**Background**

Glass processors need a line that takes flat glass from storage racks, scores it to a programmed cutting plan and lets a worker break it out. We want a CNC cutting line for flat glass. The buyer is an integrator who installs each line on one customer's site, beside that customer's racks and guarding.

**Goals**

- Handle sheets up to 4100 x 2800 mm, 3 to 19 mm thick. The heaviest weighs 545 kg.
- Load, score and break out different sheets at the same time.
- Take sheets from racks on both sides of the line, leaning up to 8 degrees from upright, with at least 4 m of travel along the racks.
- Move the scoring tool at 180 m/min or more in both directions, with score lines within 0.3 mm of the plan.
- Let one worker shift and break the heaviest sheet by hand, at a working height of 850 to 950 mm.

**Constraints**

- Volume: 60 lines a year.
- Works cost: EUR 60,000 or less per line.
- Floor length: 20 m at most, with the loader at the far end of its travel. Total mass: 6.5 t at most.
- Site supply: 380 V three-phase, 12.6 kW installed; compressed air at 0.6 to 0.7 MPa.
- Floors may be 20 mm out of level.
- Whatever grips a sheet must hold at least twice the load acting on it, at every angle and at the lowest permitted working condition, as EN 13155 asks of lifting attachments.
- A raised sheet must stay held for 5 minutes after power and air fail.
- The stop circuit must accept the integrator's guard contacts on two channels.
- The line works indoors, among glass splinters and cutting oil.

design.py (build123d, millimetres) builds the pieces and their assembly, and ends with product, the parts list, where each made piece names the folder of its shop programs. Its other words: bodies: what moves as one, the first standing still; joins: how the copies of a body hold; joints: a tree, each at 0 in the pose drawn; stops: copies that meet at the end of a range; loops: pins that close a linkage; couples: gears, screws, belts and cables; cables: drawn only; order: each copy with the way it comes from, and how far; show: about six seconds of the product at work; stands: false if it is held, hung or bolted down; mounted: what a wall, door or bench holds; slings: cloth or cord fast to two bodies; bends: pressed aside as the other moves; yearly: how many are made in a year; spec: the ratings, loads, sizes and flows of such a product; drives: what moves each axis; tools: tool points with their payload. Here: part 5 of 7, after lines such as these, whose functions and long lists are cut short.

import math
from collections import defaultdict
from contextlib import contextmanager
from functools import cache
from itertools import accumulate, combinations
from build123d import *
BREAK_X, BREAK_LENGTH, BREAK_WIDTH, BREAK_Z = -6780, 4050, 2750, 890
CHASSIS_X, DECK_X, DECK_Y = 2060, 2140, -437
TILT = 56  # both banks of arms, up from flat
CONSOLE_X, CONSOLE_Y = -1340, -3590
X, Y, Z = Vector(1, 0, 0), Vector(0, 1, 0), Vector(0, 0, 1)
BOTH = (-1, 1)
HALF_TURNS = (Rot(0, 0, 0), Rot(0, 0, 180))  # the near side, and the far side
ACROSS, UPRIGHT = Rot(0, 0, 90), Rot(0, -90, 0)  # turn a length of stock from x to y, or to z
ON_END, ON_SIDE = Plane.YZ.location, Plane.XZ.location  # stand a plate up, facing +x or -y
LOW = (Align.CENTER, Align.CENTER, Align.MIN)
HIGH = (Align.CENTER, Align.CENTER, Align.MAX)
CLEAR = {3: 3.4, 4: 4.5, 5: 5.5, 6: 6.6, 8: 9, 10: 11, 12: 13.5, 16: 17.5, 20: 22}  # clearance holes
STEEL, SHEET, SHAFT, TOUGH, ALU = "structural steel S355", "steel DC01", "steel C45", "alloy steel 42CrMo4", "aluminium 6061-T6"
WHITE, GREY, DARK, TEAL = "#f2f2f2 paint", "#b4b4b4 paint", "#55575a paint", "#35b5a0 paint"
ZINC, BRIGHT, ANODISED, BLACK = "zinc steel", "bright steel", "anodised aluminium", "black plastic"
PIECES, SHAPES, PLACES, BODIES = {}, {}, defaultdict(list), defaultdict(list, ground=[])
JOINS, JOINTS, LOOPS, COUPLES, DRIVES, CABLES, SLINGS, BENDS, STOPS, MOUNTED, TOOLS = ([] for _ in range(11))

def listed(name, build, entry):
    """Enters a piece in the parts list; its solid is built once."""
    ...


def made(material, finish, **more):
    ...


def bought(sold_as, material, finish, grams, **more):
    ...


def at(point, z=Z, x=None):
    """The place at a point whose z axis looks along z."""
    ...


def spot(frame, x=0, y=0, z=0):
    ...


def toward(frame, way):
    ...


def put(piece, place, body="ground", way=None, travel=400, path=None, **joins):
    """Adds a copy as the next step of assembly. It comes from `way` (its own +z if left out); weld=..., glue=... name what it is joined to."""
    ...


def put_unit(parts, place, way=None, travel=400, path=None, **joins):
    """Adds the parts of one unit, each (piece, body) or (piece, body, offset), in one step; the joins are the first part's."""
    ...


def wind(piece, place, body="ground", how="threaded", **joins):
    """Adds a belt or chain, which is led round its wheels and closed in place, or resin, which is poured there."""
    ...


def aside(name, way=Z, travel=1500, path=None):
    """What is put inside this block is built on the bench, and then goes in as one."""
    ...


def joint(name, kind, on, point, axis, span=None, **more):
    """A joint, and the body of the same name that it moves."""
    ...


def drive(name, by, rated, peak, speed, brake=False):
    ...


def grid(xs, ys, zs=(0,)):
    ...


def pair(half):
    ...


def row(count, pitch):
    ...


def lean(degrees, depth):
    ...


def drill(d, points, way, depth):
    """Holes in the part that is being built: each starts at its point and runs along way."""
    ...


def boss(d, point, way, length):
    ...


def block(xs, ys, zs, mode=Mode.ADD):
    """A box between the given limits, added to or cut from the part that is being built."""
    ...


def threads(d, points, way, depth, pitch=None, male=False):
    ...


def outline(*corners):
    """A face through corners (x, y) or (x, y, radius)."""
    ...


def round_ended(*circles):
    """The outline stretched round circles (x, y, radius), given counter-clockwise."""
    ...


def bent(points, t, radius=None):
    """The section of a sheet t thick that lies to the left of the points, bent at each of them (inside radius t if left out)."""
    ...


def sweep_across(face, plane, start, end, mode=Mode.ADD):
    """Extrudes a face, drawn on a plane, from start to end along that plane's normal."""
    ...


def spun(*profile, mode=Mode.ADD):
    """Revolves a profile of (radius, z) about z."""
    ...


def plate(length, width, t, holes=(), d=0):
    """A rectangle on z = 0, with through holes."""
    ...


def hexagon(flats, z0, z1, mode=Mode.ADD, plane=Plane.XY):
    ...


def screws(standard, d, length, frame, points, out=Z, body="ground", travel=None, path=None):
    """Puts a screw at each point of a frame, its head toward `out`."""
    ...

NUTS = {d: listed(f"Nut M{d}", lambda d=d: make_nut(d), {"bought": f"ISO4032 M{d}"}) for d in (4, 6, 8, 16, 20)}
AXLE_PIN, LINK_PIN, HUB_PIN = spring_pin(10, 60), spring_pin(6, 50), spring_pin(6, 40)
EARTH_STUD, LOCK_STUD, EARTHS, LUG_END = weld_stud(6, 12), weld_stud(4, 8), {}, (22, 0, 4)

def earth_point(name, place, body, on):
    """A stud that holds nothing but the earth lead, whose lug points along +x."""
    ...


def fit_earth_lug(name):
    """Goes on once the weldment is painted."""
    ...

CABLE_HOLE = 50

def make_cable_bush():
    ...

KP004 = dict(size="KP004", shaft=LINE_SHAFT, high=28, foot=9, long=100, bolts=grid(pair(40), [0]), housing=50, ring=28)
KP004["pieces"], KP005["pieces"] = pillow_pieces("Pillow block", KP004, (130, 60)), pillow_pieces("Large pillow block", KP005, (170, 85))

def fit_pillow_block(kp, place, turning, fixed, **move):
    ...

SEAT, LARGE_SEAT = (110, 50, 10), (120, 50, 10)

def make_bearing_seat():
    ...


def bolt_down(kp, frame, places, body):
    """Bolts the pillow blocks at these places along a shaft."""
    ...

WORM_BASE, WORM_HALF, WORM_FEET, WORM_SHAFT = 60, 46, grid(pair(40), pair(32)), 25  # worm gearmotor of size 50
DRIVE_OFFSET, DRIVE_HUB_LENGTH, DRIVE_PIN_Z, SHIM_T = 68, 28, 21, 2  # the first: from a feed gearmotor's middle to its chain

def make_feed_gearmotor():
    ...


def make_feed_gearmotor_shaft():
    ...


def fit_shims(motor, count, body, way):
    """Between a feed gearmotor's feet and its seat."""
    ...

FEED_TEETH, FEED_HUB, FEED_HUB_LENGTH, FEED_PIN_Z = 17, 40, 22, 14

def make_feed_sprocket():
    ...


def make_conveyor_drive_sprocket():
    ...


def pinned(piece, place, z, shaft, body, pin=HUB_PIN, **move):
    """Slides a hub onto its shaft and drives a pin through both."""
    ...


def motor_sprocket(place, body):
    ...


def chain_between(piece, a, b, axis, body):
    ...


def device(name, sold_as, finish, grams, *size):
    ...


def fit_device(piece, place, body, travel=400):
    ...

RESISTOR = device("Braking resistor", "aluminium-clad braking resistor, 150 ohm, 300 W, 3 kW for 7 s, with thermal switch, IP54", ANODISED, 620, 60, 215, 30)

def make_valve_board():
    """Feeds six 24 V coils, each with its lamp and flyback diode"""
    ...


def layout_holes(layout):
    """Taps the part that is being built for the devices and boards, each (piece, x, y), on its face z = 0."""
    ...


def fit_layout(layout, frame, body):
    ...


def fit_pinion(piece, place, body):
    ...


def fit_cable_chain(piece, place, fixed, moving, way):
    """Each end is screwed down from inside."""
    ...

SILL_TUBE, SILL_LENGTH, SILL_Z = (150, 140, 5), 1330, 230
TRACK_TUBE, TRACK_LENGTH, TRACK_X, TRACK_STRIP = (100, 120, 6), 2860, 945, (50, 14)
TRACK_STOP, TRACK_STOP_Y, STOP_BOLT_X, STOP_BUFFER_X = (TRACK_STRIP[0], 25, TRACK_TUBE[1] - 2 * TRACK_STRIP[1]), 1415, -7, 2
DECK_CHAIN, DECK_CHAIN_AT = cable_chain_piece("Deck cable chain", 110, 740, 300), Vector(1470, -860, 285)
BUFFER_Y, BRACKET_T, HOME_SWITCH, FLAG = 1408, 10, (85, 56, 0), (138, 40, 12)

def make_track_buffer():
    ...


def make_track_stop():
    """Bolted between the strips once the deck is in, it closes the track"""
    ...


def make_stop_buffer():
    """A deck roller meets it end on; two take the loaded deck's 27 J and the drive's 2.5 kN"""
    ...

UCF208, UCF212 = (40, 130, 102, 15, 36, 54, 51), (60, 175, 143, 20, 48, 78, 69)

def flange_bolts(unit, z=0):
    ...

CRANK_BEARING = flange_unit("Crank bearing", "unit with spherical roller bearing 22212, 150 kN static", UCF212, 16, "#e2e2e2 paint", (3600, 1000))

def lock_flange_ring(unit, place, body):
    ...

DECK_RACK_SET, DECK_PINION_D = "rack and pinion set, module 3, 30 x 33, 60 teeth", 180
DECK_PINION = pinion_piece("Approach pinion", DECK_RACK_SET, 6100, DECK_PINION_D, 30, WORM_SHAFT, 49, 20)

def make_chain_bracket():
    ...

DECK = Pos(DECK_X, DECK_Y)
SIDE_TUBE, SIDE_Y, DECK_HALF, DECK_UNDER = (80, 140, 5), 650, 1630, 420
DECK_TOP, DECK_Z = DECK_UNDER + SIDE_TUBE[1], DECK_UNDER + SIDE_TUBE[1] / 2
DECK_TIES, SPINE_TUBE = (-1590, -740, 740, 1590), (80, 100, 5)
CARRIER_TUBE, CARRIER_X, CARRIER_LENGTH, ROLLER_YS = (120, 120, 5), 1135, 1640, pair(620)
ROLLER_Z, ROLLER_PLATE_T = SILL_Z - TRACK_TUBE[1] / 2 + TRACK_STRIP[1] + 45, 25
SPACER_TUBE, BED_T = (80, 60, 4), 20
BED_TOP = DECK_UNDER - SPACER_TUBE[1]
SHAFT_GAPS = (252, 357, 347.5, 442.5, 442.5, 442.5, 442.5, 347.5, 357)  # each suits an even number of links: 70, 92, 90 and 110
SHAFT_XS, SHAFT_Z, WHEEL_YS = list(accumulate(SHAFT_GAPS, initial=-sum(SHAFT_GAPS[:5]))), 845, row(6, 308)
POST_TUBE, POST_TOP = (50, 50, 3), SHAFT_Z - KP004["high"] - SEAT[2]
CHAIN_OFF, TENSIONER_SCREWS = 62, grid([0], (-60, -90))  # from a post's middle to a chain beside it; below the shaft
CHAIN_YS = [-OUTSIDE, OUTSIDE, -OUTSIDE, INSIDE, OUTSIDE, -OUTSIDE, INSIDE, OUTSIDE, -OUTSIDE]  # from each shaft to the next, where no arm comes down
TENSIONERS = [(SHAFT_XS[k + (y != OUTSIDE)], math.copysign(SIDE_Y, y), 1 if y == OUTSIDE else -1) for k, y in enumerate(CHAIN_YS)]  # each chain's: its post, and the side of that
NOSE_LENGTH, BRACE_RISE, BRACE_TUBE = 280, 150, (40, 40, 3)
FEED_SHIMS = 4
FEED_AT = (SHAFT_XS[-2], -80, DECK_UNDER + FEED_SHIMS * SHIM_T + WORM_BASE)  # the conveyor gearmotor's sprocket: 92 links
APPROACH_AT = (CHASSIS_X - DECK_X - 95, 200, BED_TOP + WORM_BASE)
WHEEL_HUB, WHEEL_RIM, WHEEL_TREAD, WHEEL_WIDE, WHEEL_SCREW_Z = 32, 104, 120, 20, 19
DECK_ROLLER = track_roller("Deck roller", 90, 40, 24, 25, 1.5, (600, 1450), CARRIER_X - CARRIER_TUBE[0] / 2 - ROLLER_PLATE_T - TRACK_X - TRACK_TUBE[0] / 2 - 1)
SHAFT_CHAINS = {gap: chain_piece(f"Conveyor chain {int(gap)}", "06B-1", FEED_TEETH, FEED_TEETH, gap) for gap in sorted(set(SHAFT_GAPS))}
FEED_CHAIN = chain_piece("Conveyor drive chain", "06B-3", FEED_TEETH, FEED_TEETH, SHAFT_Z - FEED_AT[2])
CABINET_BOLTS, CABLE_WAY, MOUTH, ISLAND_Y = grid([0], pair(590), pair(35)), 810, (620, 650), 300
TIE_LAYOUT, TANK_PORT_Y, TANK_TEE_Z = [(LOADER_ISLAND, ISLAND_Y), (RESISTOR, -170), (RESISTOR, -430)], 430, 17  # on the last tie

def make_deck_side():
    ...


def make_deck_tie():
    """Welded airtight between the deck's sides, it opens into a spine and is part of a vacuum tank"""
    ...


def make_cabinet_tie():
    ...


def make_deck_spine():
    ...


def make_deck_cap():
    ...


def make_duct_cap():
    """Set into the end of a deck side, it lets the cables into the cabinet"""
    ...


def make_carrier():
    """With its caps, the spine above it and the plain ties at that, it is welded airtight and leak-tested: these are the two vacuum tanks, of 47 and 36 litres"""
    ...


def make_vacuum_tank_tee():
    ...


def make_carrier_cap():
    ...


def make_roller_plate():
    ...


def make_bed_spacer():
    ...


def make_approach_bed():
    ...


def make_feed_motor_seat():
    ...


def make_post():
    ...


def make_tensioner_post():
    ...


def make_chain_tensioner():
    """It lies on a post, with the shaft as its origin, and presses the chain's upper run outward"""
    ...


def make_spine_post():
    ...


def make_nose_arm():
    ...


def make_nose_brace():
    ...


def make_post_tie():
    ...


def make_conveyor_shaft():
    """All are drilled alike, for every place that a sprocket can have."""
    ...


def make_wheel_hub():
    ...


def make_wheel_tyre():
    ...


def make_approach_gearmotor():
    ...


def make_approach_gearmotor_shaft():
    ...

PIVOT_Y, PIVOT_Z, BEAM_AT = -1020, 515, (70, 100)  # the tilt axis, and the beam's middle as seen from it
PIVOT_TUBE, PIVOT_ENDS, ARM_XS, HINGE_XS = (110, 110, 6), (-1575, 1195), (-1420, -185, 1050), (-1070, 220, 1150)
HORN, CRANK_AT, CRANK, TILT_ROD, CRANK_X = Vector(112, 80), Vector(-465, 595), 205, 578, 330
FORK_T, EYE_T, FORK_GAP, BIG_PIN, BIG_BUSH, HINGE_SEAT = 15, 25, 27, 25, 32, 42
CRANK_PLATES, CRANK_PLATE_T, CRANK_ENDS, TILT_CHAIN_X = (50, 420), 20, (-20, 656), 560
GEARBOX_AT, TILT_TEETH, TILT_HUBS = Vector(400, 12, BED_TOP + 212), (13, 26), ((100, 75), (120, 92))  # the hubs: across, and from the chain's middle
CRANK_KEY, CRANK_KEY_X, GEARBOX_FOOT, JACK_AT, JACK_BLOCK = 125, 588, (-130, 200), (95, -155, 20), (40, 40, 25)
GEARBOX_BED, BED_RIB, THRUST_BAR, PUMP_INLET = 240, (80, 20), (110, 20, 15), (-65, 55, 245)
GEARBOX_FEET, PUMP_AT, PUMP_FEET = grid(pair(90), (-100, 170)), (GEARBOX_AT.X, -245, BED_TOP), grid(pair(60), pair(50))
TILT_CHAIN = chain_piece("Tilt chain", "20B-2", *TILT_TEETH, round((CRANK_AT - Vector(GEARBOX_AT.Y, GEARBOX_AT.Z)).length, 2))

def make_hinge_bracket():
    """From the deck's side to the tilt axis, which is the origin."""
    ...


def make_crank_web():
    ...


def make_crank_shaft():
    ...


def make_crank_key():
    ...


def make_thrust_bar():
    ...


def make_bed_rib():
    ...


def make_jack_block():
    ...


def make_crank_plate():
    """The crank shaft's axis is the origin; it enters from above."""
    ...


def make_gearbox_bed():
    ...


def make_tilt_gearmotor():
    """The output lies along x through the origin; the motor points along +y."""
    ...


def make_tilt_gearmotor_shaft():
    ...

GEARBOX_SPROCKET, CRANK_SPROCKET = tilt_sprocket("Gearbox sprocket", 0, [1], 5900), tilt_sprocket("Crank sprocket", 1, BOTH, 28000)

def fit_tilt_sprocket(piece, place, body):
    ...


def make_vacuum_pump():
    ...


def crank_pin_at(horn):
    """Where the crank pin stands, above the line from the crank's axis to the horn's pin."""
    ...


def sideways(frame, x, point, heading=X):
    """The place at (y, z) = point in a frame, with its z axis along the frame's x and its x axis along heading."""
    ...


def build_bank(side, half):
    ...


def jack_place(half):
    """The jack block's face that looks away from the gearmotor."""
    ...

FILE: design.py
def build_tilt_drive(side, half):
    """Gearmotor, chain and crank shaft of one bank."""
    axis, deck = toward(half, X), "approach"
    horn = Vector(PIVOT_Y, PIVOT_Z) + (Vector(BEAM_AT) + HORN).rotate(Axis.Z, TILT)
    crank = joint(f"{side} crank", "hinge", deck, sideways(half, CRANK_X, CRANK_AT).position, axis)
    faces = [sideways(half, CRANK_PLATES[0], CRANK_AT) * Rot(0, 180, 0), sideways(half, CRANK_PLATES[1] + CRANK_PLATE_T, CRANK_AT)]
    with aside(crank, Z, 700):
        shaft = put(make_crank_shaft, sideways(half, CRANK_ENDS[0], CRANK_AT), crank)
        for s in BOTH:
            put(make_crank_web, sideways(half, CRANK_X + s * (FORK_GAP + FORK_T) / 2, CRANK_AT, crank_pin_at(horn) - CRANK_AT), crank, axis * s, weld=shaft)
        for s, face in zip(BOTH, faces):
            put_unit(zip(CRANK_BEARING, (deck, crank)), face, axis * s)
            lock_flange_ring(UCF212, face, crank)
        place = sideways(half, TILT_CHAIN_X, CRANK_AT)
        for turn in HALF_TURNS:
            seat = sideways(half, CRANK_KEY_X, CRANK_AT) * turn
            put(make_crank_key, seat, crank, toward(seat, Y), 30, press=shaft)
        large = fit_tilt_sprocket(CRANK_SPROCKET, place, crank)
    for face in faces:
        for bolt in flange_bolts(UCF212, UCF212[3]):
            screws("ISO4017", 16, 40, face, [bolt], Z, deck, path=[toward(face, (0, 0, 48)), toward(face, (math.copysign(25, bolt[0]), 0, 0)), Z * 600])
    gearbox, centre = half * Pos(GEARBOX_AT), Vector(GEARBOX_AT.Y, GEARBOX_AT.Z)
    rotor = joint(f"{side} tilt motor", "hinge", deck, gearbox.position, axis)
    with aside(rotor, Z, 700):
        parts = put_unit([(make_tilt_gearmotor, deck), (make_tilt_gearmotor_shaft, rotor)], gearbox)
        place = sideways(half, TILT_CHAIN_X, centre)
        small = fit_tilt_sprocket(GEARBOX_SPROCKET, place, rotor)
    screws("ISO4017", 16, 40, gearbox * Pos(0, 0, BED_TOP - BED_T - GEARBOX_AT.Z), GEARBOX_FEET, -Z, deck)
    jack = jack_place(half)
    with aside(f"{side} jack screw", toward(jack, Z), 70):
        screws("ISO4017", 16, 60, jack, [(0, 0, 60 + JACK_AT[1] - GEARBOX_AT.Y - GEARBOX_FOOT[0])], Z, deck)
        put(NUTS[16], jack, deck, toward(jack, -Z), 60)
    COUPLES.append(dict(follows=rotor, drive=crank, between=[small, large], belt=wind(TILT_CHAIN, sideways(half, TILT_CHAIN_X, centre, CRANK_AT - centre), deck)))
    # The linkage's advantage runs from 3.4 (flat) to 1.2. Rated is the moment, taken with the bank flat, that 2700 N m lift through the whole stroke
    drive(f"{side} tilt", parts, 8900, 13300, 10, brake=True)


def build_deck_frame(deck):
    sides = [put(make_deck_side, DECK * Pos(0, y, DECK_Z), deck) for y in pair(SIDE_Y)]
    ties = [put(make_cabinet_tie if x == DECK_TIES[-1] else make_deck_tie, DECK * Pos(x, 0, DECK_Z) * ACROSS * HALF_TURNS[x == DECK_TIES[1]], deck, weld=sides) for x in DECK_TIES]  # each plain one's hole faces its spine
    spines = [put(make_deck_spine, DECK * Pos(sum(DECK_TIES[k:k + 2]) / 2, 0, DECK_UNDER + SPINE_TUBE[1] / 2), deck, weld=ties[k:k + 2]) for k in (0, 2)]
    for y, side in zip(pair(SIDE_Y), sides):
        put(make_deck_cap, DECK * at((-DECK_HALF, y, DECK_Z), -X), deck, travel=30, weld=side)
        put(make_duct_cap, DECK * at((DECK_HALF, y, DECK_Z), X, Y * math.copysign(1, y)), deck, travel=30, weld=side)
    put(make_chain_bracket, Pos(DECK_CHAIN_AT.X, DECK_CHAIN_AT.Y + DECK_CHAIN.upper, DECK_UNDER) * ACROSS, deck, -Z, weld=ties[1])
    carriers = [Pos(CHASSIS_X, DECK_Y) * turn * Pos(CARRIER_X) for turn in HALF_TURNS]
    for place, spine in zip(carriers, spines[::-1]):
        z = DECK_UNDER - CARRIER_TUBE[1] / 2
        carrier = put(make_carrier, Pos(spot(place, 0, 0, z)) * ACROSS, deck, -Z, weld=[*sides, spine])
        for s in BOTH:
            put(make_carrier_cap, place * at((0, s * CARRIER_LENGTH / 2, z), Y * s), deck, weld=carrier)
        for y in ROLLER_YS:
            put(make_roller_plate, place * at((-CARRIER_TUBE[0] / 2, y, ROLLER_Z), -X, -Y), deck, -Z, weld=carrier)
    spacers = [put(make_bed_spacer, DECK * Pos(0, y, BED_TOP + SPACER_TUBE[1] / 2), deck, -Z, weld=side) for y, side in zip(pair(SIDE_Y), sides)]
    put(make_approach_bed, DECK * Pos(APPROACH_AT[0], 0, BED_TOP - BED_T) * ACROSS, deck, -Z, weld=spacers)
    put(make_feed_motor_seat, DECK * Pos(FEED_AT[0], 0, DECK_UNDER), deck, -Z, weld=[sides[0], spines[1]])
    for turn, side in zip(HALF_TURNS, sides):
        bed = put(make_gearbox_bed, DECK * turn * Pos(GEARBOX_AT.X, 0, BED_TOP - BED_T), deck, -Z, weld=spacers)
        put(make_bed_rib, DECK * turn * Pos(GEARBOX_AT.X + GEARBOX_BED / 2, 0, BED_TOP - BED_T + BED_RIB[0] / 2) * ON_END, deck, -Z, weld=[bed, *spacers])
        put(make_jack_block, jack_place(DECK * turn) * Pos(0, 0, -JACK_BLOCK[2]), deck, Z, weld=bed)
        put(make_crank_plate, sideways(DECK * turn, CRANK_PLATES[0], CRANK_AT), deck, Z, weld=side)
        loaded = sideways(DECK * turn, CRANK_PLATES[1], CRANK_AT)
        put(make_thrust_bar, loaded * Pos((UCF212[1] + THRUST_BAR[1]) / 2, 0, CRANK_PLATE_T) * ACROSS, deck, Z, weld=put(make_crank_plate, loaded, deck, Z, weld=[side, bed]))
        for x in [x + d for x in HINGE_XS for d in pair((FORK_GAP + FORK_T) / 2)]:
            put(make_hinge_bracket, sideways(DECK * turn, x, Vector(PIVOT_Y, PIVOT_Z)), deck, Z, weld=side)
    posts = {}
    for x in SHAFT_XS[1:]:
        for y in bearing_ys(x):
            if y or abs(x) == SHAFT_XS[-1]:
                piece, foot, under = make_tensioner_post if (x, y) in [t[:2] for t in TENSIONERS] else make_post, DECK_TOP, sides[y > 0] if y else ties[3 * (x > 0)]
            else:
                piece, foot, under = make_spine_post, DECK_UNDER + SPINE_TUBE[1], spines[x > 0]
            posts[x, y] = put(piece, DECK * Pos(x, y, (foot + POST_TOP) / 2) * UPRIGHT, deck, Z, weld=under)
    first, low = SHAFT_XS[1], POST_TOP - POST_TUBE[1]
    for y in pair(SIDE_Y):
        put(make_post_tie, DECK * Pos(first, y / 2, 720) * ACROSS, deck, weld=[posts[first, y], posts[first, 0]])
        face = first - POST_TUBE[0] / 2
        posts[SHAFT_XS[0], y] = put(make_nose_arm, DECK * Pos(face - NOSE_LENGTH / 2, y, low + POST_TUBE[1] / 2), deck, weld=posts[first, y])
        put(make_nose_brace, DECK * Pos(face - BRACE_RISE / 2, y, low - BRACE_RISE / 2) * Rot(0, 45, 0), deck, -X, weld=[posts[first, y], posts[SHAFT_XS[0], y]])
    for (x, y), post in posts.items():
        put(make_bearing_seat, DECK * Pos(x, y, POST_TOP), deck, weld=post)
    earth_point("deck", DECK * Pos(DECK_TIES[-1], 480, DECK_TOP) * Rot(0, 0, 180), deck, ties[-1])
    fit_earth_lug("deck")
    for y, side in zip(pair(SIDE_Y), sides):
        for x, s, _ in grid(pair(CABLE_WAY), BOTH):
            put(make_cable_bush, DECK * at((x, y + s * SIDE_TUBE[0] / 2, DECK_Z), Y * s), deck, travel=30, press=side)
    put(make_cable_bush, at((DECK_CHAIN_AT.X, DECK_Y + SIDE_Y, DECK_UNDER), -Z), deck, travel=30, press=sides[1])
    for place, end in zip(carriers, ("right", "left")):
        put(make_vacuum_tank_tee, Pos(place.position + Vector(0, TANK_PORT_Y, DECK_UNDER)), deck, travel=30)
        for y in ROLLER_YS:
            seat = place * at((-CARRIER_TUBE[0] / 2 - ROLLER_PLATE_T, y, ROLLER_Z), -X)
            name = joint(f"{end} {'far' if seat.position.Y > DECK_Y else 'near'} roller", "hinge", deck, seat.position, X)
            roller = put_unit(zip(DECK_ROLLER, (deck, name)), seat, travel=40)[1]
            COUPLES.append(dict(follows=name, drive=deck, between=[roller, f"Lower track-{1 + (end == 'right')}"], friction=True))


def bearing_ys(x):
    """Where a conveyor shaft is carried: the gearmotors leave no room for middle posts."""
    return (-SIDE_Y, 0, SIDE_Y) if DECK_TIES[2] < abs(x) <= DECK_TIES[3] else pair(SIDE_Y)


def build_conveyor(deck, driver):
    names, sprockets = [f"conveyor shaft {k + 1}" for k in range(len(SHAFT_XS))], {}
    names[-2] = "conveyor"
    for x, y, s in TENSIONERS:
        place = DECK * at((x, y + s * POST_TUBE[0] / 2, SHAFT_Z), Y * s, -X * s)
        put(make_chain_tensioner, place, deck, path=[Y * s * 10, Z * 250])
        screws("ISO4762", 6, 8, place * Pos(0, 0, 4), TENSIONER_SCREWS, Z, deck, path=[Y * s * 55, Z * 250])
    for k, (x, name) in enumerate(zip(SHAFT_XS, names)):
        frame = DECK * at((x, 0, SHAFT_Z), -Y)
        joint(name, "hinge", deck, frame.position, Y)
        chains = CHAIN_YS[max(k - 1, 0):k + 1] + [FEED_AT[1]] * (name == "conveyor")
        with aside(name, Z, 600):
            shaft = put(make_conveyor_shaft, frame, name)
            for y in sorted([*WHEEL_YS, *bearing_ys(x), *chains], key=abs):
                place, out = frame * Pos(0, 0, -y), dict(way=Y if y > 0 else -Y, travel=850)
                if y in WHEEL_YS:
                    place *= Rot(0, 180 * (y < 0), 0)
                    with aside(f"wheel {len(PLACES['Wheel hub']) + 1}", **out):
                        put(make_wheel_tyre, place, name, travel=50, overmould=put(make_wheel_hub, place, name))
                    screws("ISO4026", 6, 6, place, [(0, WHEEL_HUB / 2, WHEEL_SCREW_Z)], Y, name)
                elif y in chains:
                    piece, pin_z = (make_feed_sprocket, FEED_PIN_Z) if y in CHAIN_YS else (make_conveyor_drive_sprocket, DRIVE_PIN_Z)
                    sprockets[k, y] = pinned(piece, place * Rot(0, 180 * (y > 0), 0), pin_z, shaft, name, **out)
                else:
                    fit_pillow_block(KP004, place, name, deck, **out)
        bolt_down(KP004, frame, [-y for y in bearing_ys(x)], deck)
    for k, y in enumerate(CHAIN_YS):
        a, b = (spot(DECK, x, y, SHAFT_Z) for x in SHAFT_XS[k:k + 2])
        follows, leads = (k, k + 1) if names[k] != "conveyor" else (k + 1, k)
        loop = chain_between(SHAFT_CHAINS[SHAFT_GAPS[k]], a, b, Y, deck)
        COUPLES.insert(0, dict(follows=names[follows], drive=names[leads], between=[sprockets[follows, y], sprockets[leads, y]], belt=loop))
    driven = sprockets[len(SHAFT_XS) - 2, FEED_AT[1]]
    COUPLES.append(dict(follows="conveyor motor", drive="conveyor", between=[driver, driven], belt=chain_between(FEED_CHAIN, spot(DECK, *FEED_AT), spot(DECK, *FEED_AT[:2], SHAFT_Z), Y, deck)))

def build_deck(rack):
    deck = joint("approach", "slide", "loader travel", spot(DECK, 0, 0, ROLLER_Z), Y, (-700 - DECK_Y, 700 - DECK_Y))
    halves = [(side, DECK * turn) for side, turn in zip(("near", "far"), HALF_TURNS)]
    with aside("deck", -Y, 2200):
        build_deck_frame(deck)
        motor = DECK * Pos(APPROACH_AT) * ACROSS
        rotor = joint("approach pinion", "hinge", deck, motor.position, X)
        with aside("approach drive", Z, 600):
            parts = put_unit([(make_approach_gearmotor, deck), (make_approach_gearmotor_shaft, rotor, HALF_TURNS[1])], motor)
            wheel = fit_pinion(DECK_PINION, motor * at((0, -80, 0), -Y, Z), rotor)
        screws("ISO4762", 8, 35, motor * Pos(0, 0, -WORM_BASE - BED_T), WORM_FEET, -Z, deck)
        COUPLES.append(dict(follows=rotor, drive=deck, ratio=-360 / (math.pi * DECK_PINION_D), between=[wheel, rack], unit=True))
        drive(deck, parts, 1660, 2490, 165, brake=True)
        motor = DECK * Pos(FEED_AT) * Pos(0, -DRIVE_OFFSET)
        fit_shims(motor, FEED_SHIMS, deck, Z)
        rotor = joint("conveyor motor", "hinge", deck, motor.position, Y)
        with aside("conveyor drive", Z, 600):
            drive("conveyor", put_unit([(make_feed_gearmotor, deck), (make_feed_gearmotor_shaft, rotor)], motor), 62, 93, 840)
            driver = motor_sprocket(DECK * at(FEED_AT, Y, Z), rotor)
        screws("ISO4762", 8, 30, motor * Pos(0, 0, -WORM_BASE - FEED_SHIMS * SHIM_T - SEAT[2]), WORM_FEET, -Z, deck)
        for side, half in halves:
            build_tilt_drive(side, half)
        pump = halves[1][1] * Pos(PUMP_AT)
        put(make_vacuum_pump, pump, deck, travel=600)
        screws("ISO4762", 8, 35, pump * Pos(0, 0, -BED_T), PUMP_FEET, -Z, deck)
    for turn in HALF_TURNS:
        for s in BOTH:
            place = Pos(CHASSIS_X) * turn * Pos(TRACK_X + (TRACK_TUBE[0] + TRACK_STRIP[0]) / 2, s * TRACK_STOP_Y, SILL_Z)
            with aside(f"track stop {len(PLACES['Track stop']) + 1}", toward(place, Y * s), 150):
                put(make_track_stop, place, "loader travel")
                put(make_stop_buffer, place * at((STOP_BUFFER_X, -s * TRACK_STOP[1] / 2, 0), -Y * s), "loader travel", travel=40)
            for v in BOTH:
                screws("ISO4017", 12, 30, place, [(STOP_BOLT_X, 0, v * TRACK_TUBE[1] / 2)], Z * v, "loader travel")
        for y in pair(BUFFER_Y):
            put(make_track_buffer, Pos(CHASSIS_X) * turn * at((TRACK_X + TRACK_TUBE[0] / 2 + TRACK_STRIP[0], y, SILL_Z - (TRACK_TUBE[1] - TRACK_STRIP[1]) / 2), X), "loader travel", travel=30)
    fit_cable_chain(DECK_CHAIN, Pos(DECK_CHAIN_AT) * ACROSS, "loader travel", deck, -Y)
    for piece, y in TIE_LAYOUT:
        fit_device(piece, DECK * Pos(DECK_TIES[-1], y, DECK_TOP), deck)
    for side, half in halves:
        build_bank(side, half)
    build_conveyor(deck, driver)


# ================================================================ Console and loader cabinet
# On a front or a mounting plate, x runs to the right, y up and z toward whoever stands before it.
WALL, FOLD, DOOR_GAP, HINGE_IN = 2, 4, 3, 8  # sheet, outside radius of its bends; gap round a door; hinge axis from its edge and face
CONSOLE = Pos(CONSOLE_X, CONSOLE_Y)
BODY_X, BODY_Y, BODY_TOP, PILLAR, LIP = 505, 172, 1010, 55, 25
CONSOLE_DOORS = (2 * (BODY_X - PILLAR), 145, 870)  # the opening's width, sill and head
DESK_XS, DESK_YS, DESK_Z, SKIRTS, DESK_SCREWS = (-540, 575), (-200, 300), 1020, (988, 912), grid(pair(400), pair(BODY_Y - LIP / 2 - 2))
RISER_Z, RISER_LEFT, RISER_BROW, RISER_TOE = 1075, -60, 35, (330, -190)
POD_AT, POD_HALF, POD_LONG, POD_SLOPE, POD_WALL = (-330, -40, DESK_Z), 150, 270, 11, 2
POD_FACE = Pos(0, 0, 14) * Rot(POD_SLOPE, 0, 0)
POD_SPAN, POD_FIXED = 90, 105  # between the screws of a side, and their middle
POD_SCREWS, TOUCH_Y, TOUCH_SCREWS, BUTTONS = grid(pair(138), [POD_FIXED + y for y in pair(POD_SPAN / 2)]), 165, grid(pair(116), pair(76)), grid(row(4, 62), [36])
MONITOR_AT, MONITOR, MONITOR_LEAN, MONITOR_SCREWS = (170, 180, RISER_Z), (640, 430, 24), 20, grid(pair(45), [20])
MONITOR_FACE, MONITOR_LEAD = Pos(0, -70, 130) * Rot(90 - MONITOR_LEAN, 0, 0), -55
CABINET = DECK * Pos(DECK_HALF)
CABINET_DEEP, CABINET_HALF, CABINET_ZS, CABINET_RIM = 265, 660, (320, 750), 30
CABINET_DOORS = (2 * (CABINET_HALF - CABINET_RIM), CABINET_ZS[0] + LIP, CABINET_ZS[1] - LIP)
LOCK_AT, LOCK, LOCK_SCREWS, MULLION = (43, 65), (26, 86), grid([0], pair(51)), (40, 3)
STANDOFF, PLATE_WALL, STOP_Z, INLET_AT, AIR_INLET_AT, FLOOR_SLOT = 28, 4, 930, (300, 930), (390, 930), (330, (60, 130))
MAIN_SWITCH_AT, TOE_ROOM, RESISTOR_WAY = (-80, 800), 22, (-600, 610)  # the second: the floor stands back from the doors, for the fingers
FAN_AT, FAN, FAN_SCREWS = (-150, 925), (120, 120, 38), grid(pair(52.5), pair(52.5))  # inside the console's back
# Everything that is live behind the doors is safe to touch (IP20).
CONSOLE_PLATE = CONSOLE * Pos(0, BODY_Y - WALL - STANDOFF, CONSOLE_DOORS[1]) * ON_SIDE
CABINET_PLATE = CABINET * Pos(WALL + STANDOFF, 0, CABINET_ZS[0]) * ON_END

GREY_CASE = "#c9ccd0 plastic"
SERVO_DRIVE = device("Servo drive", "servo drive 1 kW, 380 V, 3.5 A, 10.5 A peak, EtherCAT, with safe stop 1, dynamic braking, brake output and braking chopper", BLACK, 1500, 60, 170, 170)
SWIVEL_DRIVE = device("Swivel drive", "servo drive 100 W, 230 V, 1.1 A, 3.3 A peak, EtherCAT, with safe torque off", BLACK, 800, 40, 170, 140)
INVERTER = device("Inverter", "frequency inverter 1.5 kW, 380 V, 4.1 A, with brake output and encoder input", GREY_CASE, 1100, 72, 142, 130)
TILT_INVERTER = device("Tilt inverter", "frequency inverter 2.2 kW, 380 V, 5.6 A, with braking chopper, brake output and encoder input", GREY_CASE, 1800, 108, 142, 150)
CONTROLLER = device("Motion controller", "fanless industrial computer with EtherCAT motion control, 32 inputs and outputs and an analogue output of 0 to 10 V, 24 V 60 W", ANODISED, 2600, 240, 170, 70)
PLC = device("Loader controller", "programmable controller, 24 inputs, 16 transistor outputs, Ethernet, 24 V 12 W", GREY_CASE, 700, 150, 100, 80)
BREAKER = device("Breaker", "circuit breaker, 4 poles, 400 V 32 A", GREY_CASE, 480, 72, 86, 75)
SAFETY_RELAY = device("Safety relay", "emergency stop relay, 2 channels, with instant contacts and contacts delayed by 0.6 s, 24 V 2 W", "#e8c020 plastic", 190, 23, 100, 112)
CONTACTOR = device("Contactor", "contactor, 3 poles, 400 V 25 A, coil 24 V 3 W, with overload relay", GREY_CASE, 480, 45, 110, 92)
SUPPLY = device("Power supply", "power supply 230 V to 24 V, 240 W, 10 A, fused", ANODISED, 950, 63, 125, 114)
TERMINALS = device("Terminal rail", "rail of 60 feed-through and fuse terminals with earth bar and cable clamps, 500 V 32 A, IP20", GREY_CASE, 800, 380, 50, 48)
RAIL_LEVEL, RAIL_XS = 110, pair(220)
CONSOLE_LAYOUT = [*[(TERMINALS, x, RAIL_LEVEL) for x in RAIL_XS], *[(SERVO_DRIVE, x, 570) for x in (-380, -300, -220)], (SWIVEL_DRIVE, -145, 570), (INVERTER, -75, 570), *[(RESISTOR, x, 555) for x in (55, 130)], (CONTROLLER, 295, 570),
                  (SAFETY_RELAY, -400, 320), *[(CONTACTOR, x, 320) for x in (-340, -260, -180, -110)], (SUPPLY, 70, 320), (make_valve_board, 180, 320), (BREAKER, 310, 320)]
CABINET_LAYOUT = [*[(TERMINALS, x, RAIL_LEVEL) for x in RAIL_XS], (TILT_INVERTER, -490, 290), (TILT_INVERTER, -365, 290), *[(INVERTER, x, 290) for x in (-255, -165, -75)], (SUPPLY, 60, 290), (PLC, 180, 290),
                  *[(CONTACTOR, x, 290) for x in (290, 345, 400)], (SAFETY_RELAY, 450, 290), (BREAKER, 515, 290), *[(make_valve_board, x, RAIL_LEVEL) for x in pair(490)]]


@made(SHEET, WHITE)
def make_console_side():
    """Its outer face is x = 0."""
    with BuildPart() as part:
        sweep_across(bent([(-PILLAR, -BODY_Y), (0, -BODY_Y), (0, BODY_Y), (-PILLAR, BODY_Y)], WALL), Plane.XY, 0, BODY_TOP)
    return part.part


@made(SHEET, WHITE)
def make_console_stop_side():
    with BuildPart() as part:
        add(make_console_side())
        drill(22.3, [(0, 0, STOP_Z), (0, -MAIN_SWITCH_AT[0], MAIN_SWITCH_AT[1])], -X, WALL)  # for the stop button and the main switch
    return part.part


@made(SHEET, WHITE)
def make_console_floor():
    sill = CONSOLE_DOORS[1]
    with BuildPart() as part:
        sweep_across(bent([(BODY_Y, sill - 40), (BODY_Y, sill), (TOE_ROOM - BODY_Y, sill), (TOE_ROOM - BODY_Y, sill - 40)], WALL), Plane.YZ, PILLAR - BODY_X, BODY_X - PILLAR)
        block(pair(BODY_X - WALL), (TOE_ROOM + FOLD - BODY_Y, BODY_Y - FOLD), (sill - WALL, sill))
        block(pair(FLOOR_SLOT[0]), FLOOR_SLOT[1], (sill - WALL, sill), Mode.SUBTRACT)  # cables leave and cooling air enters
    return part.part


@made(STEEL, WHITE)
def make_console_foot():
    return plate(2 * (BODY_Y - FOLD), 50, 5, grid(pair(120), [0]), CLEAR[8])  # for floor anchors


def console_face(low):
    """A sheet between the sides, from low up to a lip that carries the desk; its outer face is y = 0."""
    with BuildPart() as part:
        sweep_across(bent([(0, low), (0, BODY_TOP), (-LIP, BODY_TOP)], WALL), Plane.YZ, PILLAR - BODY_X, BODY_X - PILLAR)
        drill(CLEAR[6], [(x, y - BODY_Y, BODY_TOP) for x, y, _ in DESK_SCREWS if y > 0], -Z, WALL)
    return part.part


@made(SHEET, WHITE)
def make_console_header():
    return console_face(CONSOLE_DOORS[2])


@made(SHEET, WHITE)
def make_console_back():
    with BuildPart() as part:
        add(console_face(CONSOLE_DOORS[1]))
        drill(56, [(INLET_AT[0], 0, INLET_AT[1])], -Y, WALL)
        drill(22.3, [(AIR_INLET_AT[0], 0, AIR_INLET_AT[1])], -Y, WALL)
        drill(CLEAR[4], [(INLET_AT[0] + x, 0, INLET_AT[1] + z) for x, z, _ in INLET_SCREWS], -Y, WALL)
        drill(CLEAR[4], [(FAN_AT[0] + x, 0, FAN_AT[1] + z) for x, z, _ in FAN_SCREWS], -Y, WALL)
        for x in row(8, 12):
            block([FAN_AT[0] + x + u for u in pair(4)], (-WALL, 0), [FAN_AT[1] + z for z in pair(45)], Mode.SUBTRACT)  # vents
    return part.part


@bought("axial fan 120 x 38, 24 V 7 W, 180 m3/h, 80 Pa, with finger guard, tapped M4", "PBT", BLACK, 290, threads=threads(4, FAN_SCREWS, Z, 8))
def make_console_fan():
    """Draws the air from the floor's slot past the drives and out through the vents. Its blades and guard are left out"""
    side, _, deep = FAN
    with BuildPart() as part:
        Box(*FAN, align=LOW)
        fillet(part.edges().filter_by(Axis.Z), 5)
        drill(side - 4, [(0, 0, 0)], Z, deep)
        drill(4, FAN_SCREWS, Z, deep)
        Cylinder(24, deep - 2, align=LOW)
        with PolarLocations(side / 4, 4):
            Box(side / 2 - 2, 4, 4, align=LOW)
    return part.part


def mounting_plate(half, ys, layout):
    with BuildPart() as part:
        sweep_across(bent([(half, -STANDOFF), (half, 0), (-half, 0), (-half, -STANDOFF)], PLATE_WALL), Plane.XZ, -ys[1], -ys[0])
        layout_holes(layout)
    return part.part


@made(STEEL, WHITE)
def make_console_mounting_plate():
    return mounting_plate(430, (30, 690), CONSOLE_LAYOUT)


@made(STEEL, WHITE)
def make_cabinet_mounting_plate():
    return mounting_plate(565, (35, 395), CABINET_LAYOUT)


def door(opening, lock=0):
    """Its face is z = 0; it reaches from the opening's middle to the hinges at +x. On a door without a lock the flanges end early, and the fingers pull behind its lower edge."""
    wide, half = opening[0] / 2 - DOOR_GAP, (opening[2] - opening[1]) / 2 - DOOR_GAP
    with BuildPart() as part:
        sweep_across(bent([(half, -16), (half, 0), (-half, 0), (-half, -16)], WALL), Plane.YZ, MULLION[0] / 2 + 5 + 100 * (not lock), wide)
        block((DOOR_GAP / 2, wide), pair(half - FOLD), (-WALL, 0))
        if lock:
            x, y = LOCK_AT[0], lock * LOCK_AT[1]
            block([x + v for v in pair(LOCK[0] / 2 + 0.2)], [y + v for v in pair(LOCK[1] / 2 + 0.2)], (-WALL, 0), Mode.SUBTRACT)
    return part.part


@made(SHEET, WHITE)
def make_console_door():
    return door(CONSOLE_DOORS)


@made(SHEET, "#a6a6a6 paint")
def make_left_cabinet_door():
    return door(CABINET_DOORS, -1)


@made(SHEET, "#a6a6a6 paint")
def make_right_cabinet_door():
    return door(CABINET_DOORS, 1)


MAGNETS = grid(pair(11), [300])


@made(STEEL, WHITE)
def make_console_mullion():
    """The doors close against it, and its magnets hold them"""
    half = (CONSOLE_DOORS[2] - CONSOLE_DOORS[1]) / 2
    with BuildPart() as part:
        sweep_across(bent([(half + 40, 0), (-half, 0), (-half, -TOE_ROOM - 25)], MULLION[1]), Plane.YZ, *pair(MULLION[0] / 2))
        drill(12.2, MAGNETS, -Z, MULLION[1])
    return part.part


@made(STEEL, WHITE)
def make_cabinet_mullion():
    with BuildPart() as part:
        block(pair(MULLION[0] / 2), pair((CABINET_ZS[1] - CABINET_ZS[0]) / 2 - 6), (-MULLION[1], 0))
    return part.part


def magnet():
    with BuildPart() as part:
        Cylinder(6, MULLION[1], align=LOW)
    return part.part


MAGNET = listed("Door magnet", magnet, {"bought": "MAGNET 12x3"})
DOOR_LOCK, KNUCKLE = "flush lift-handle lock 26 x 86, quarter turn, cam 34", 25


@bought("concealed weld-on enclosure hinge, 110 degrees: frame half, for pin 6", "steel", ZINC, 47)
def make_frame_hinge_leaf():
    """The axis is z; the frame lies toward +x, the inside toward +y"""
    seat = WALL - HINGE_IN
    with BuildPart() as part:
        sweep_across(outline((-2.5, 0), (2.5, 0), (2.5, 16), (20, 16), (20, seat + 3), (14, seat + 3), (14, seat), (30, seat), (30, seat + 3), (24, seat + 3), (24, 20, 3), (-2.5, 20, 3)), Plane.XY, *pair(KNUCKLE / 2))
        Cylinder(5, KNUCKLE)
        Hole(3)
    return part.part


@bought("concealed weld-on enclosure hinge, 110 degrees: door half, for pin 6", "steel", ZINC, 33)
def make_door_hinge_leaf():
    half = KNUCKLE / 2 - 0.1
    with BuildPart() as part:
        Cylinder(5.9, 2 * half)
        block((-35, 0), (WALL - HINGE_IN, WALL - HINGE_IN + 3), pair(half))
        Hole(3.05)
    return part.part


@bought(DOOR_LOCK, "zinc", "#16181c paint", 110)
def make_lock_handle():
    """Its flange lies behind the door, on z = 0."""
    with BuildPart() as part:
        Box(*LOCK, 7, align=LOW)
        chamfer(part.edges().group_by(Axis.Z)[-1], 2)
        block(pair(17), pair(57), (-MULLION[1], 0))
        drill(CLEAR[4], LOCK_SCREWS, -Z, MULLION[1])
        drill(6, LOCK_SCREWS, -Z, 1.2)
        drill(10.1, [(0, 0, 4)], -Z, 7)
    return part.part


@bought(DOOR_LOCK, "steel", ZINC, 19)
def make_lock_cam():
    with BuildPart() as part:
        sweep_across(round_ended((0, 0, 9), (0, -27, 7)), Plane.XY, -MULLION[1] - 3, -MULLION[1] - 0.02)
        boss(10, (0, 0, 3.9), -Z, 8)
    return part.part


def door_hinges(front, opening, turn):
    """A door's axis, and its two hinges: each is a place on the axis, and the way from there to the frame's half. The door's halves lie between these."""
    axis = front * turn * at((opening[0] / 2 - DOOR_GAP - HINGE_IN, 0, -HINGE_IN), Y)
    return axis, [(axis * Pos(0, 0, s * 0.35 * (opening[2] - opening[1])), s) for s in BOTH]


def weld_hinges(front, opening, posts, body):
    """The frame's halves, before it is painted. Gives them, door by door."""
    return [[put(make_frame_hinge_leaf, place * Pos(0, 0, s * KNUCKLE / 2), body, path=[toward(front * turn, -X) * 45, toward(front, Z) * 100], weld=post) for place, s in door_hinges(front, opening, turn)[1]]
            for turn, post in zip(HALF_TURNS[::-1], posts)]


def fit_doors(name, front, opening, pieces, halves, body):
    """Two doors in an opening; front is its middle, on the face. Each is welded and painted by itself, and hung by two pins."""
    for side, turn, piece, holders, s in zip(("left", "right"), HALF_TURNS[::-1], pieces, halves, BOTH):
        frame, outward = front * turn, toward(front, Z)
        axis, hinges = door_hinges(front, opening, turn)
        leaf = joint(f"{name} {side} door", "hinge", body, axis.position, toward(axis, Z), (0, 107))
        with aside(leaf, outward, 300):
            sheet = put(piece, frame, leaf)
            for place, v in hinges:
                put(make_door_hinge_leaf, place * Pos(0, 0, -v * KNUCKLE / 2), leaf, -outward, 50, weld=sheet)
            earth_point(leaf, frame * at((opening[0] / 2 - 90, 0, -WALL), -Z), leaf, sheet)
            if piece is not make_console_door:
                seat = frame * Pos(LOCK_AT[0], s * LOCK_AT[1], -WALL)
                lock = joint(f"{name} {side} lock", "hinge", leaf, seat.position, -outward, (0, 90))  # a quarter turn takes the cam behind the mullion
                for point in LOCK_SCREWS:
                    put(LOCK_STUD, seat * at(point, -Z), leaf, travel=20, weld=sheet)
                put_unit([(make_lock_handle, leaf), (make_lock_cam, lock)], seat, -outward, 30)
                for point in LOCK_SCREWS:
                    put(NUTS[4], seat * Pos(0, 0, -MULLION[1]) * at(point, -Z), leaf, travel=20)
            fit_earth_lug(leaf)
        for (place, v), holder in zip(hinges, holders):
            put(LINK_PIN, place, body, toward(place, -Z * v), 55, press=holder)


DESK_GREY = "#929292 paint"


@made(SHEET, DESK_GREY)
def make_desk():
    (left, right), (front, rear) = DESK_XS, DESK_YS
    with BuildPart() as part:
        sweep_across(bent([(rear, SKIRTS[1]), (rear, DESK_Z), (front, DESK_Z), (front, SKIRTS[1])], WALL), Plane.YZ, left + FOLD, right - FOLD)
        sweep_across(outline((left, SKIRTS[0]), (left, SKIRTS[1] - 1), (115, SKIRTS[1] - 1), (20, SKIRTS[0])), Plane.XZ, -rear, -front, Mode.SUBTRACT)
        sweep_across(bent([(right, SKIRTS[1]), (right, DESK_Z), (left, DESK_Z), (left, SKIRTS[0])], WALL), Plane.XZ, FOLD - rear, -FOLD - front)
        block([POD_AT[0] + x for x in pair(124)], (POD_AT[1] + 15, BODY_Y - LIP - 3), (DESK_Z - WALL, DESK_Z), Mode.SUBTRACT)
        block([MONITOR_AT[0] + x for x in pair(80)], (100, 240), (DESK_Z - WALL, DESK_Z), Mode.SUBTRACT)
        drill(CLEAR[5], [Vector(POD_AT) + p for p in POD_SCREWS], -Z, WALL)
    return part.part


@made(STEEL, DESK_GREY)
def make_desk_batten():
    return plate(CONSOLE_DOORS[0], LIP - 4, DESK_Z - WALL - BODY_TOP, [(x, 0, 0) for x, y, _ in DESK_SCREWS if y > 0], 6)


RISER_REAR, RISER_RIGHT = DESK_YS[1] - FOLD, DESK_XS[1] - FOLD
RISER_LINE = [(RISER_TOE[1], DESK_Z), (RISER_BROW, RISER_Z - WALL), (RISER_REAR - WALL, RISER_Z - WALL), (RISER_REAR - WALL, DESK_Z)]  # its inside


@made(SHEET, DESK_GREY)
def make_desk_riser():
    with BuildPart() as part:
        sweep_across(bent(RISER_LINE, WALL, 6), Plane.YZ, RISER_LEFT, RISER_RIGHT)
        slope = Plane(Pos(0, *RISER_LINE[0]) * Rot(math.degrees(math.atan2(RISER_Z - WALL - DESK_Z, RISER_BROW - RISER_TOE[1])), 0, 0))
        run = (Vector(RISER_LINE[1]) - Vector(RISER_LINE[0])).length - 4
        sweep_across(outline((RISER_LEFT - 1, -1), (RISER_TOE[0], -1), (RISER_TOE[0], 0), (RISER_LEFT, run), (RISER_LEFT - 1, run)), slope, -1, WALL + 1, Mode.SUBTRACT)
        drill(CLEAR[5], [Vector(MONITOR_AT) + p for p in MONITOR_SCREWS], -Z, WALL)
        drill(24, [Vector(MONITOR_AT) + Y * MONITOR_LEAD], -Z, WALL)
    return part.part


def riser_end(front):
    with BuildPart() as part:
        extrude(outline(*front, RISER_LINE[1], (*RISER_LINE[2], 6), RISER_LINE[3]), WALL)
    return part.part


@made(SHEET, DESK_GREY)
def make_riser_end():
    return riser_end([(RISER_TOE[1] + 12, DESK_Z), (RISER_TOE[1] + 12, DESK_Z + 2.8)])


@made(SHEET, DESK_GREY)
def make_riser_cheek():
    return riser_end([(RISER_BROW, DESK_Z)])


FLANK_RUN = Vector(RISER_TOE[0] - RISER_LEFT, RISER_TOE[1] - RISER_BROW)


@made(SHEET, DESK_GREY)
def make_riser_flank():
    """Stands upright under the riser's slanting edge"""
    with BuildPart() as part:
        extrude(outline((4, 0), (FLANK_RUN.length - 30, 0), (FLANK_RUN.length - 30, 3), (4, RISER_Z - WALL - DESK_Z - 1)), WALL)
    return part.part


POD_LINE, POD_BATTEN = [(POD_LONG, 0), (POD_LONG, POD_FACE.position.Z + lean(POD_SLOPE, POD_LONG)), (0, POD_FACE.position.Z), (0, 0)], (20, 120, 6)


@made(SHEET, WHITE)
def make_button_pod():
    with BuildPart() as part:
        sweep_across(bent(POD_LINE, POD_WALL), Plane.YZ, *pair(POD_HALF - POD_WALL))
        sweep_across(outline(*[(x, TOUCH_Y + y) for x, y in ((-108, -70), (108, -70), (108, 70), (-108, 70))]), Plane(POD_FACE), -POD_WALL, 0, Mode.SUBTRACT)
        drill(CLEAR[3], [spot(POD_FACE, x, TOUCH_Y + y) for x, y, _ in TOUCH_SCREWS], toward(POD_FACE, -Z), POD_WALL)
        drill(16.3, [spot(POD_FACE, *p) for p in BUTTONS], toward(POD_FACE, -Z), POD_WALL)
    return part.part


@made(SHEET, WHITE)
def make_pod_cheek():
    with BuildPart() as part:
        extrude(outline(POD_LINE[0], (*POD_LINE[1], FOLD), (*POD_LINE[2], FOLD), POD_LINE[3]), POD_WALL / 2, both=True)
    return part.part


@made(STEEL, WHITE)
def make_pod_batten():
    return plate(*POD_BATTEN, grid([0], pair(POD_SPAN / 2)), 5)


@bought("touch panel 10 inch, 24 V 8 W, Ethernet", "PC-ABS and glass", "#161616 plastic", 900, threads=threads(3, TOUCH_SCREWS, Z, 4))
def make_touch_panel():
    with BuildPart() as part:
        Box(250, 170, 5, align=LOW)
        Box(215, 139, 22, align=HIGH)
        drill(3, TOUCH_SCREWS, Z, 4)
    return part.part


def panel_switch(name, sold_as, finish, grams, d, profile):
    """A switch that goes through a hole of its thread's size, and the nut that holds it."""
    def body():
        with BuildPart() as part:
            spun((0, -2 * d), (d / 2 - 1, -2 * d), (d / 2 - 1, -12), (d / 2, -12), (d / 2, 0), *profile)
        return part.part

    def nut():
        with BuildPart() as part:
            hexagon(d + 4, -4, 0)
            Hole(d / 2)
        return part.part
    return (listed(name, body, dict(bought=sold_as, material="PA6", finish=finish, grams=grams, threads=threads(d, [(0, 0, 0)], -Z, 12, 1, True))),
            listed(f"{name} nut", nut, dict(bought=sold_as, material="PA6", finish=BLACK, grams=1, threads=threads(d, [(0, 0, 0)], -Z, 4, 1))))


PUSH_BUTTON = panel_switch("Push button", "panel button, hole 16, head 24, 1 NO, 24 V 1 A", BLACK, 12, 16, [(12, 0), (12, 4), (9, 4), (9, 7, 1.5), (0, 7)])
STOP_BUTTON = panel_switch("Stop button", "latching mushroom stop button, hole 22, head 40, 2 NC, 240 V 3 A", "#d02018 plastic", 55, 22, [(15, 0), (15, 11), (9, 11), (9, 20), (20, 20, 1.5), (20, 38, 9), (0, 38)])


AIR_INLET = panel_switch("Air inlet", "bulkhead air coupling with venting shut-off sleeve, hole 22, for hose 10, 10 bar", "brass", 110, 22, [(15, 0), (15, 8), (12, 8), (12, 36), (6, 36), (6, 52), (0, 52)])


ISOLATOR, ISOLATOR_DEEP = "main switch, 4 poles, 400 V 32 A, red handle for three padlocks, for one hole of 22", 55


@bought(ISOLATOR, "PA6", "#d02018 plastic", 70, threads=threads(22, [(0, 0, 0)], -Z, 12, 1, True))
def make_main_switch_handle():
    with BuildPart() as part:
        Box(66, 66, 8, align=LOW)
        Cylinder(30, 20, align=LOW)
        block(pair(7), pair(29), (20, 36))
        boss(22, (0, 0, 0), -Z, 12)
    return part.part


@bought(ISOLATOR, "PA6 and copper", GREY_CASE, 190, threads=threads(22, [(0, 0, 0)], -Z, 12, 1))
def make_main_switch():
    with BuildPart() as part:
        Box(56, 62, ISOLATOR_DEEP, align=HIGH)
        drill(22, [(0, 0, 0)], -Z, 12)
    return part.part


def fit_switch(pieces, place, wall, body):
    put(pieces[0], place, body, travel=60)
    put(pieces[1], place * Pos(0, 0, -wall), body, toward(place, -Z), 50)


SCREEN = "monitor 29 inch on a bolted foot, 24 V 35 W"


@bought(SCREEN, "ABS", "#f4f4f4 plastic", 5200, threads=threads(5, MONITOR_SCREWS, Z, 8))
def make_monitor():
    wide, high, deep = MONITOR
    with BuildPart() as part:
        Box(150, 140, 10, align=LOW)
        sweep_across(outline((-45, 10), (0, 10), (62, 330), (20, 340)), Plane.YZ, -50, 50)
        with Locations(MONITOR_FACE * Pos(0, high / 2)):
            Box(wide, high, deep, align=HIGH)
            with Locations((0, 6)):
                Box(wide - 20, high - 32, 2, align=HIGH, mode=Mode.SUBTRACT)
        drill(5, MONITOR_SCREWS, Z, 8)
    return part.part


@bought(SCREEN, "glass", "#141414 plastic", 1200)
def make_monitor_screen():
    with BuildPart() as part:
        with Locations(MONITOR_FACE * Pos(0, MONITOR[1] / 2 + 6)):
            Box(MONITOR[0] - 20, MONITOR[1] - 32, 2, align=HIGH)
    return part.part


INLET_SCREWS = grid(pair(30), pair(30))


@bought("appliance inlet IEC 60309, 3P + N + PE, 400 V 32 A", "PA6", "#c02820 plastic", 230)
def make_mains_inlet():
    with BuildPart() as part:
        add(plate(76, 76, 6, INLET_SCREWS, CLEAR[4]))
        spun((0, -25), (27, -25), (27, 0), (32, 0), (32, 60), (29, 60), (29, 12), (0, 12))
    return part.part


@made(SHEET, WHITE)
def make_cabinet_shell():
    """Its back is x = 0."""
    low, high = CABINET_ZS
    with BuildPart() as part:
        sweep_across(bent([(CABINET_DEEP, high - LIP), (CABINET_DEEP, high), (0, high), (0, low), (CABINET_DEEP, low), (CABINET_DEEP, low + LIP)], WALL), Plane.XZ, WALL - CABINET_HALF, CABINET_HALF - WALL)
        for s in BOTH:
            block((CABINET_DEEP - FOLD, CABINET_DEEP), (s * CABINET_DOORS[0] / 2, s * CABINET_HALF), CABINET_ZS, Mode.SUBTRACT)
            block((0, WALL), [s * y for y in MOUTH], [DECK_Z + z for z in pair(55)], Mode.SUBTRACT)
        for y in row(10, 60):
            block((60, 200), (y - 4, y + 4), (low, low + WALL), Mode.SUBTRACT)  # vents
        drill(CLEAR[5], [(0, y, DECK_Z + z) for _, y, z in CABINET_BOLTS], X, WALL)
        drill(CABLE_HOLE, [(0, *RESISTOR_WAY)], X, WALL)  # to the braking resistors
    return part.part


@made(SHEET, WHITE)
def make_cabinet_side():
    """Its outer face is y = 0."""
    with BuildPart() as part:
        sweep_across(bent([(CABINET_DEEP, -CABINET_RIM), (CABINET_DEEP, 0), (0, 0)], WALL), Plane.XY, *pair((CABINET_ZS[1] - CABINET_ZS[0]) / 2))
    return part.part


@bought("edge protector, closed round an opening of 30 x 110", "rubber EPDM", "black rubber", 6)
def make_edge_protector():
    wide = MOUTH[1] - MOUTH[0]
    with BuildPart() as part:
        block(pair(wide / 2), pair(55), (-WALL, 0))
        block(pair(wide / 2 + 3), pair(58), (0, 2))
        block(pair(wide / 2 - 2), pair(53), (-WALL, 2), Mode.SUBTRACT)
    return part.part


CABINET_STOP = (CABINET_DEEP / 2, 0, 130)


@made(SHEET, WHITE)
def make_cabinet_stop_side():
    with BuildPart() as part:
        add(make_cabinet_side())
        drill(22.3, [CABINET_STOP], -Y, WALL)  # for the stop button
    return part.part


PEDAL = "guarded foot switch, anchored, 1 NO, 24 V 2 A"
PEDALS = [(BREAK_X + x, 1420, 0) for x in row(3, 200)]  # one for the long bar and for each row of cross bars


@bought(PEDAL, "aluminium", "#e0a010 paint", 950)
def make_foot_switch():
    """The foot comes from +y."""
    with BuildPart() as part:
        Box(132, 170, 120, align=LOW)
        fillet(part.edges().filter_by(Axis.Y).group_by(Axis.Z)[-1], 25)
        sweep_across(outline((-63, 6), (63, 6), (63, 117, 22), (-63, 117, 22)), Plane.XZ, -85, 70, Mode.SUBTRACT)
        sweep_across(outline((-70, 6), (60, 6), (60, 22), (-70, 36)), Plane.YZ, -45, 45)
        drill(CLEAR[6], grid(pair(30), [73]), Z, 6)  # for floor anchors
    return part.part

def build_console():
    sides = [put(piece, CONSOLE * turn * Pos(BODY_X)) for piece, turn in zip((make_console_stop_side, make_console_side), HALF_TURNS[::-1])]
    for s, side in zip(BOTH, sides):
        MOUNTED.extend([side, put(make_console_foot, CONSOLE * Pos(s * (BODY_X - WALL - 25)) * ACROSS, way=-X * s, weld=side)])
    floor = put(make_console_floor, CONSOLE, travel=1000, weld=sides)
    earth_point("console", CONSOLE * Pos(-390, 0, CONSOLE_DOORS[1]), "ground", floor)
    back = put(make_console_back, CONSOLE * Pos(0, BODY_Y), way=Y, weld=sides)
    put(make_console_mounting_plate, CONSOLE_PLATE, weld=back)
    header = put(make_console_header, CONSOLE * HALF_TURNS[1] * Pos(0, BODY_Y), way=-Y, weld=sides)
    front = CONSOLE * Pos(0, -BODY_Y, sum(CONSOLE_DOORS[1:]) / 2) * ON_SIDE
    mullion = put(make_console_mullion, front * Pos(0, 0, -WALL), path=[Y * 60, Z * 900], weld=[header, floor])
    hinges = weld_hinges(front, CONSOLE_DOORS, sides, "ground")
    fit_earth_lug("console")
    for point in MAGNETS:
        put(MAGNET, front * Pos(point) * Pos(0, 0, -WALL - MULLION[1]), travel=20, glue=mullion)
    inlet = CONSOLE * at((INLET_AT[0], BODY_Y, INLET_AT[1]), Y)
    put(make_mains_inlet, inlet)
    screws("ISO7380", 4, 12, inlet * Pos(0, 0, 6), INLET_SCREWS, travel=70)
    for point in INLET_SCREWS:
        put(NUTS[4], inlet * Pos(0, 0, -WALL) * at(point, -Z), travel=40)
    fit_switch(AIR_INLET, CONSOLE * at((AIR_INLET_AT[0], BODY_Y, AIR_INLET_AT[1]), Y), WALL, "ground")
    fit_switch(STOP_BUTTON, CONSOLE * at((-BODY_X, 0, STOP_Z), -X), WALL, "ground")
    fit_switch((make_main_switch_handle, make_main_switch), CONSOLE * at((-BODY_X, *MAIN_SWITCH_AT), -X), WALL, "ground")
    fan = CONSOLE * at((FAN_AT[0], BODY_Y - WALL, FAN_AT[1]), -Y)
    put(make_console_fan, fan, path=[-Y * 60, Z * 300])
    screws("ISO7380", 4, 10, fan * Pos(0, 0, -WALL), FAN_SCREWS, -Z)
    fit_layout(CONSOLE_LAYOUT, CONSOLE_PLATE, "ground")
    with aside("desk"):
        desk = put(make_desk, CONSOLE)
        for y in sorted({y for _, y, _ in DESK_SCREWS}):
            put(make_desk_batten, CONSOLE * Pos(0, y, BODY_TOP), way=-Z, weld=desk)
        earth_point("desk", CONSOLE * at((-120, 0, DESK_Z - WALL), -Z), "ground", desk)
        put(make_riser_end, CONSOLE * Pos(RISER_RIGHT - WALL) * ON_END, way=Z, weld=desk)
        put(make_riser_cheek, CONSOLE * Pos(RISER_LEFT) * ON_END, way=Z, weld=desk)
        put(make_riser_flank, CONSOLE * at((RISER_LEFT + WALL, RISER_BROW, DESK_Z), FLANK_RUN.cross(Z), FLANK_RUN.normalized()) * Pos(0, 0, -WALL), way=Z, weld=desk)
        put(make_desk_riser, CONSOLE, weld=desk)
        fit_earth_lug("desk")
        pod = CONSOLE * Pos(POD_AT)
        with aside("button pod", Z, 200):
            face = put(make_button_pod, pod)
            for s in BOTH:
                cheek = put(make_pod_cheek, pod * Pos(s * (POD_HALF - POD_WALL / 2)) * ON_END, way=X * s, weld=face)
                put(make_pod_batten, pod * Pos(s * POD_SCREWS[-1][0], POD_FIXED), way=-Z, weld=cheek)
            put(make_touch_panel, pod * POD_FACE * Pos(0, TOUCH_Y))
            screws("ISO4762", 3, 5, pod * POD_FACE * Pos(0, TOUCH_Y, -POD_WALL), TOUCH_SCREWS, -Z, travel=80)
            for point in BUTTONS:
                fit_switch(PUSH_BUTTON, pod * POD_FACE * Pos(point), POD_WALL, "ground")
        screws("ISO4762", 5, 10, pod * Pos(0, 0, -WALL), POD_SCREWS, -Z)
        put_unit([(make_monitor, "ground"), (make_monitor_screen, "ground")], CONSOLE * Pos(MONITOR_AT))
        screws("ISO4762", 5, 8, CONSOLE * Pos(MONITOR_AT) * Pos(0, 0, -WALL), MONITOR_SCREWS, -Z, travel=200)
    for x, y, z in DESK_SCREWS:
        screws("ISO4762", 6, 8, CONSOLE * Pos(0, 0, BODY_TOP - WALL), [(x, y, z)], -Z, path=[-Z * 20, -Y * (y + 150), -Z * 200, -Y * 300])
    fit_doors("console", front, CONSOLE_DOORS, [make_console_door] * 2, hinges, "ground")
    MOUNTED.extend(put(make_foot_switch, Pos(point)) for point in PEDALS)
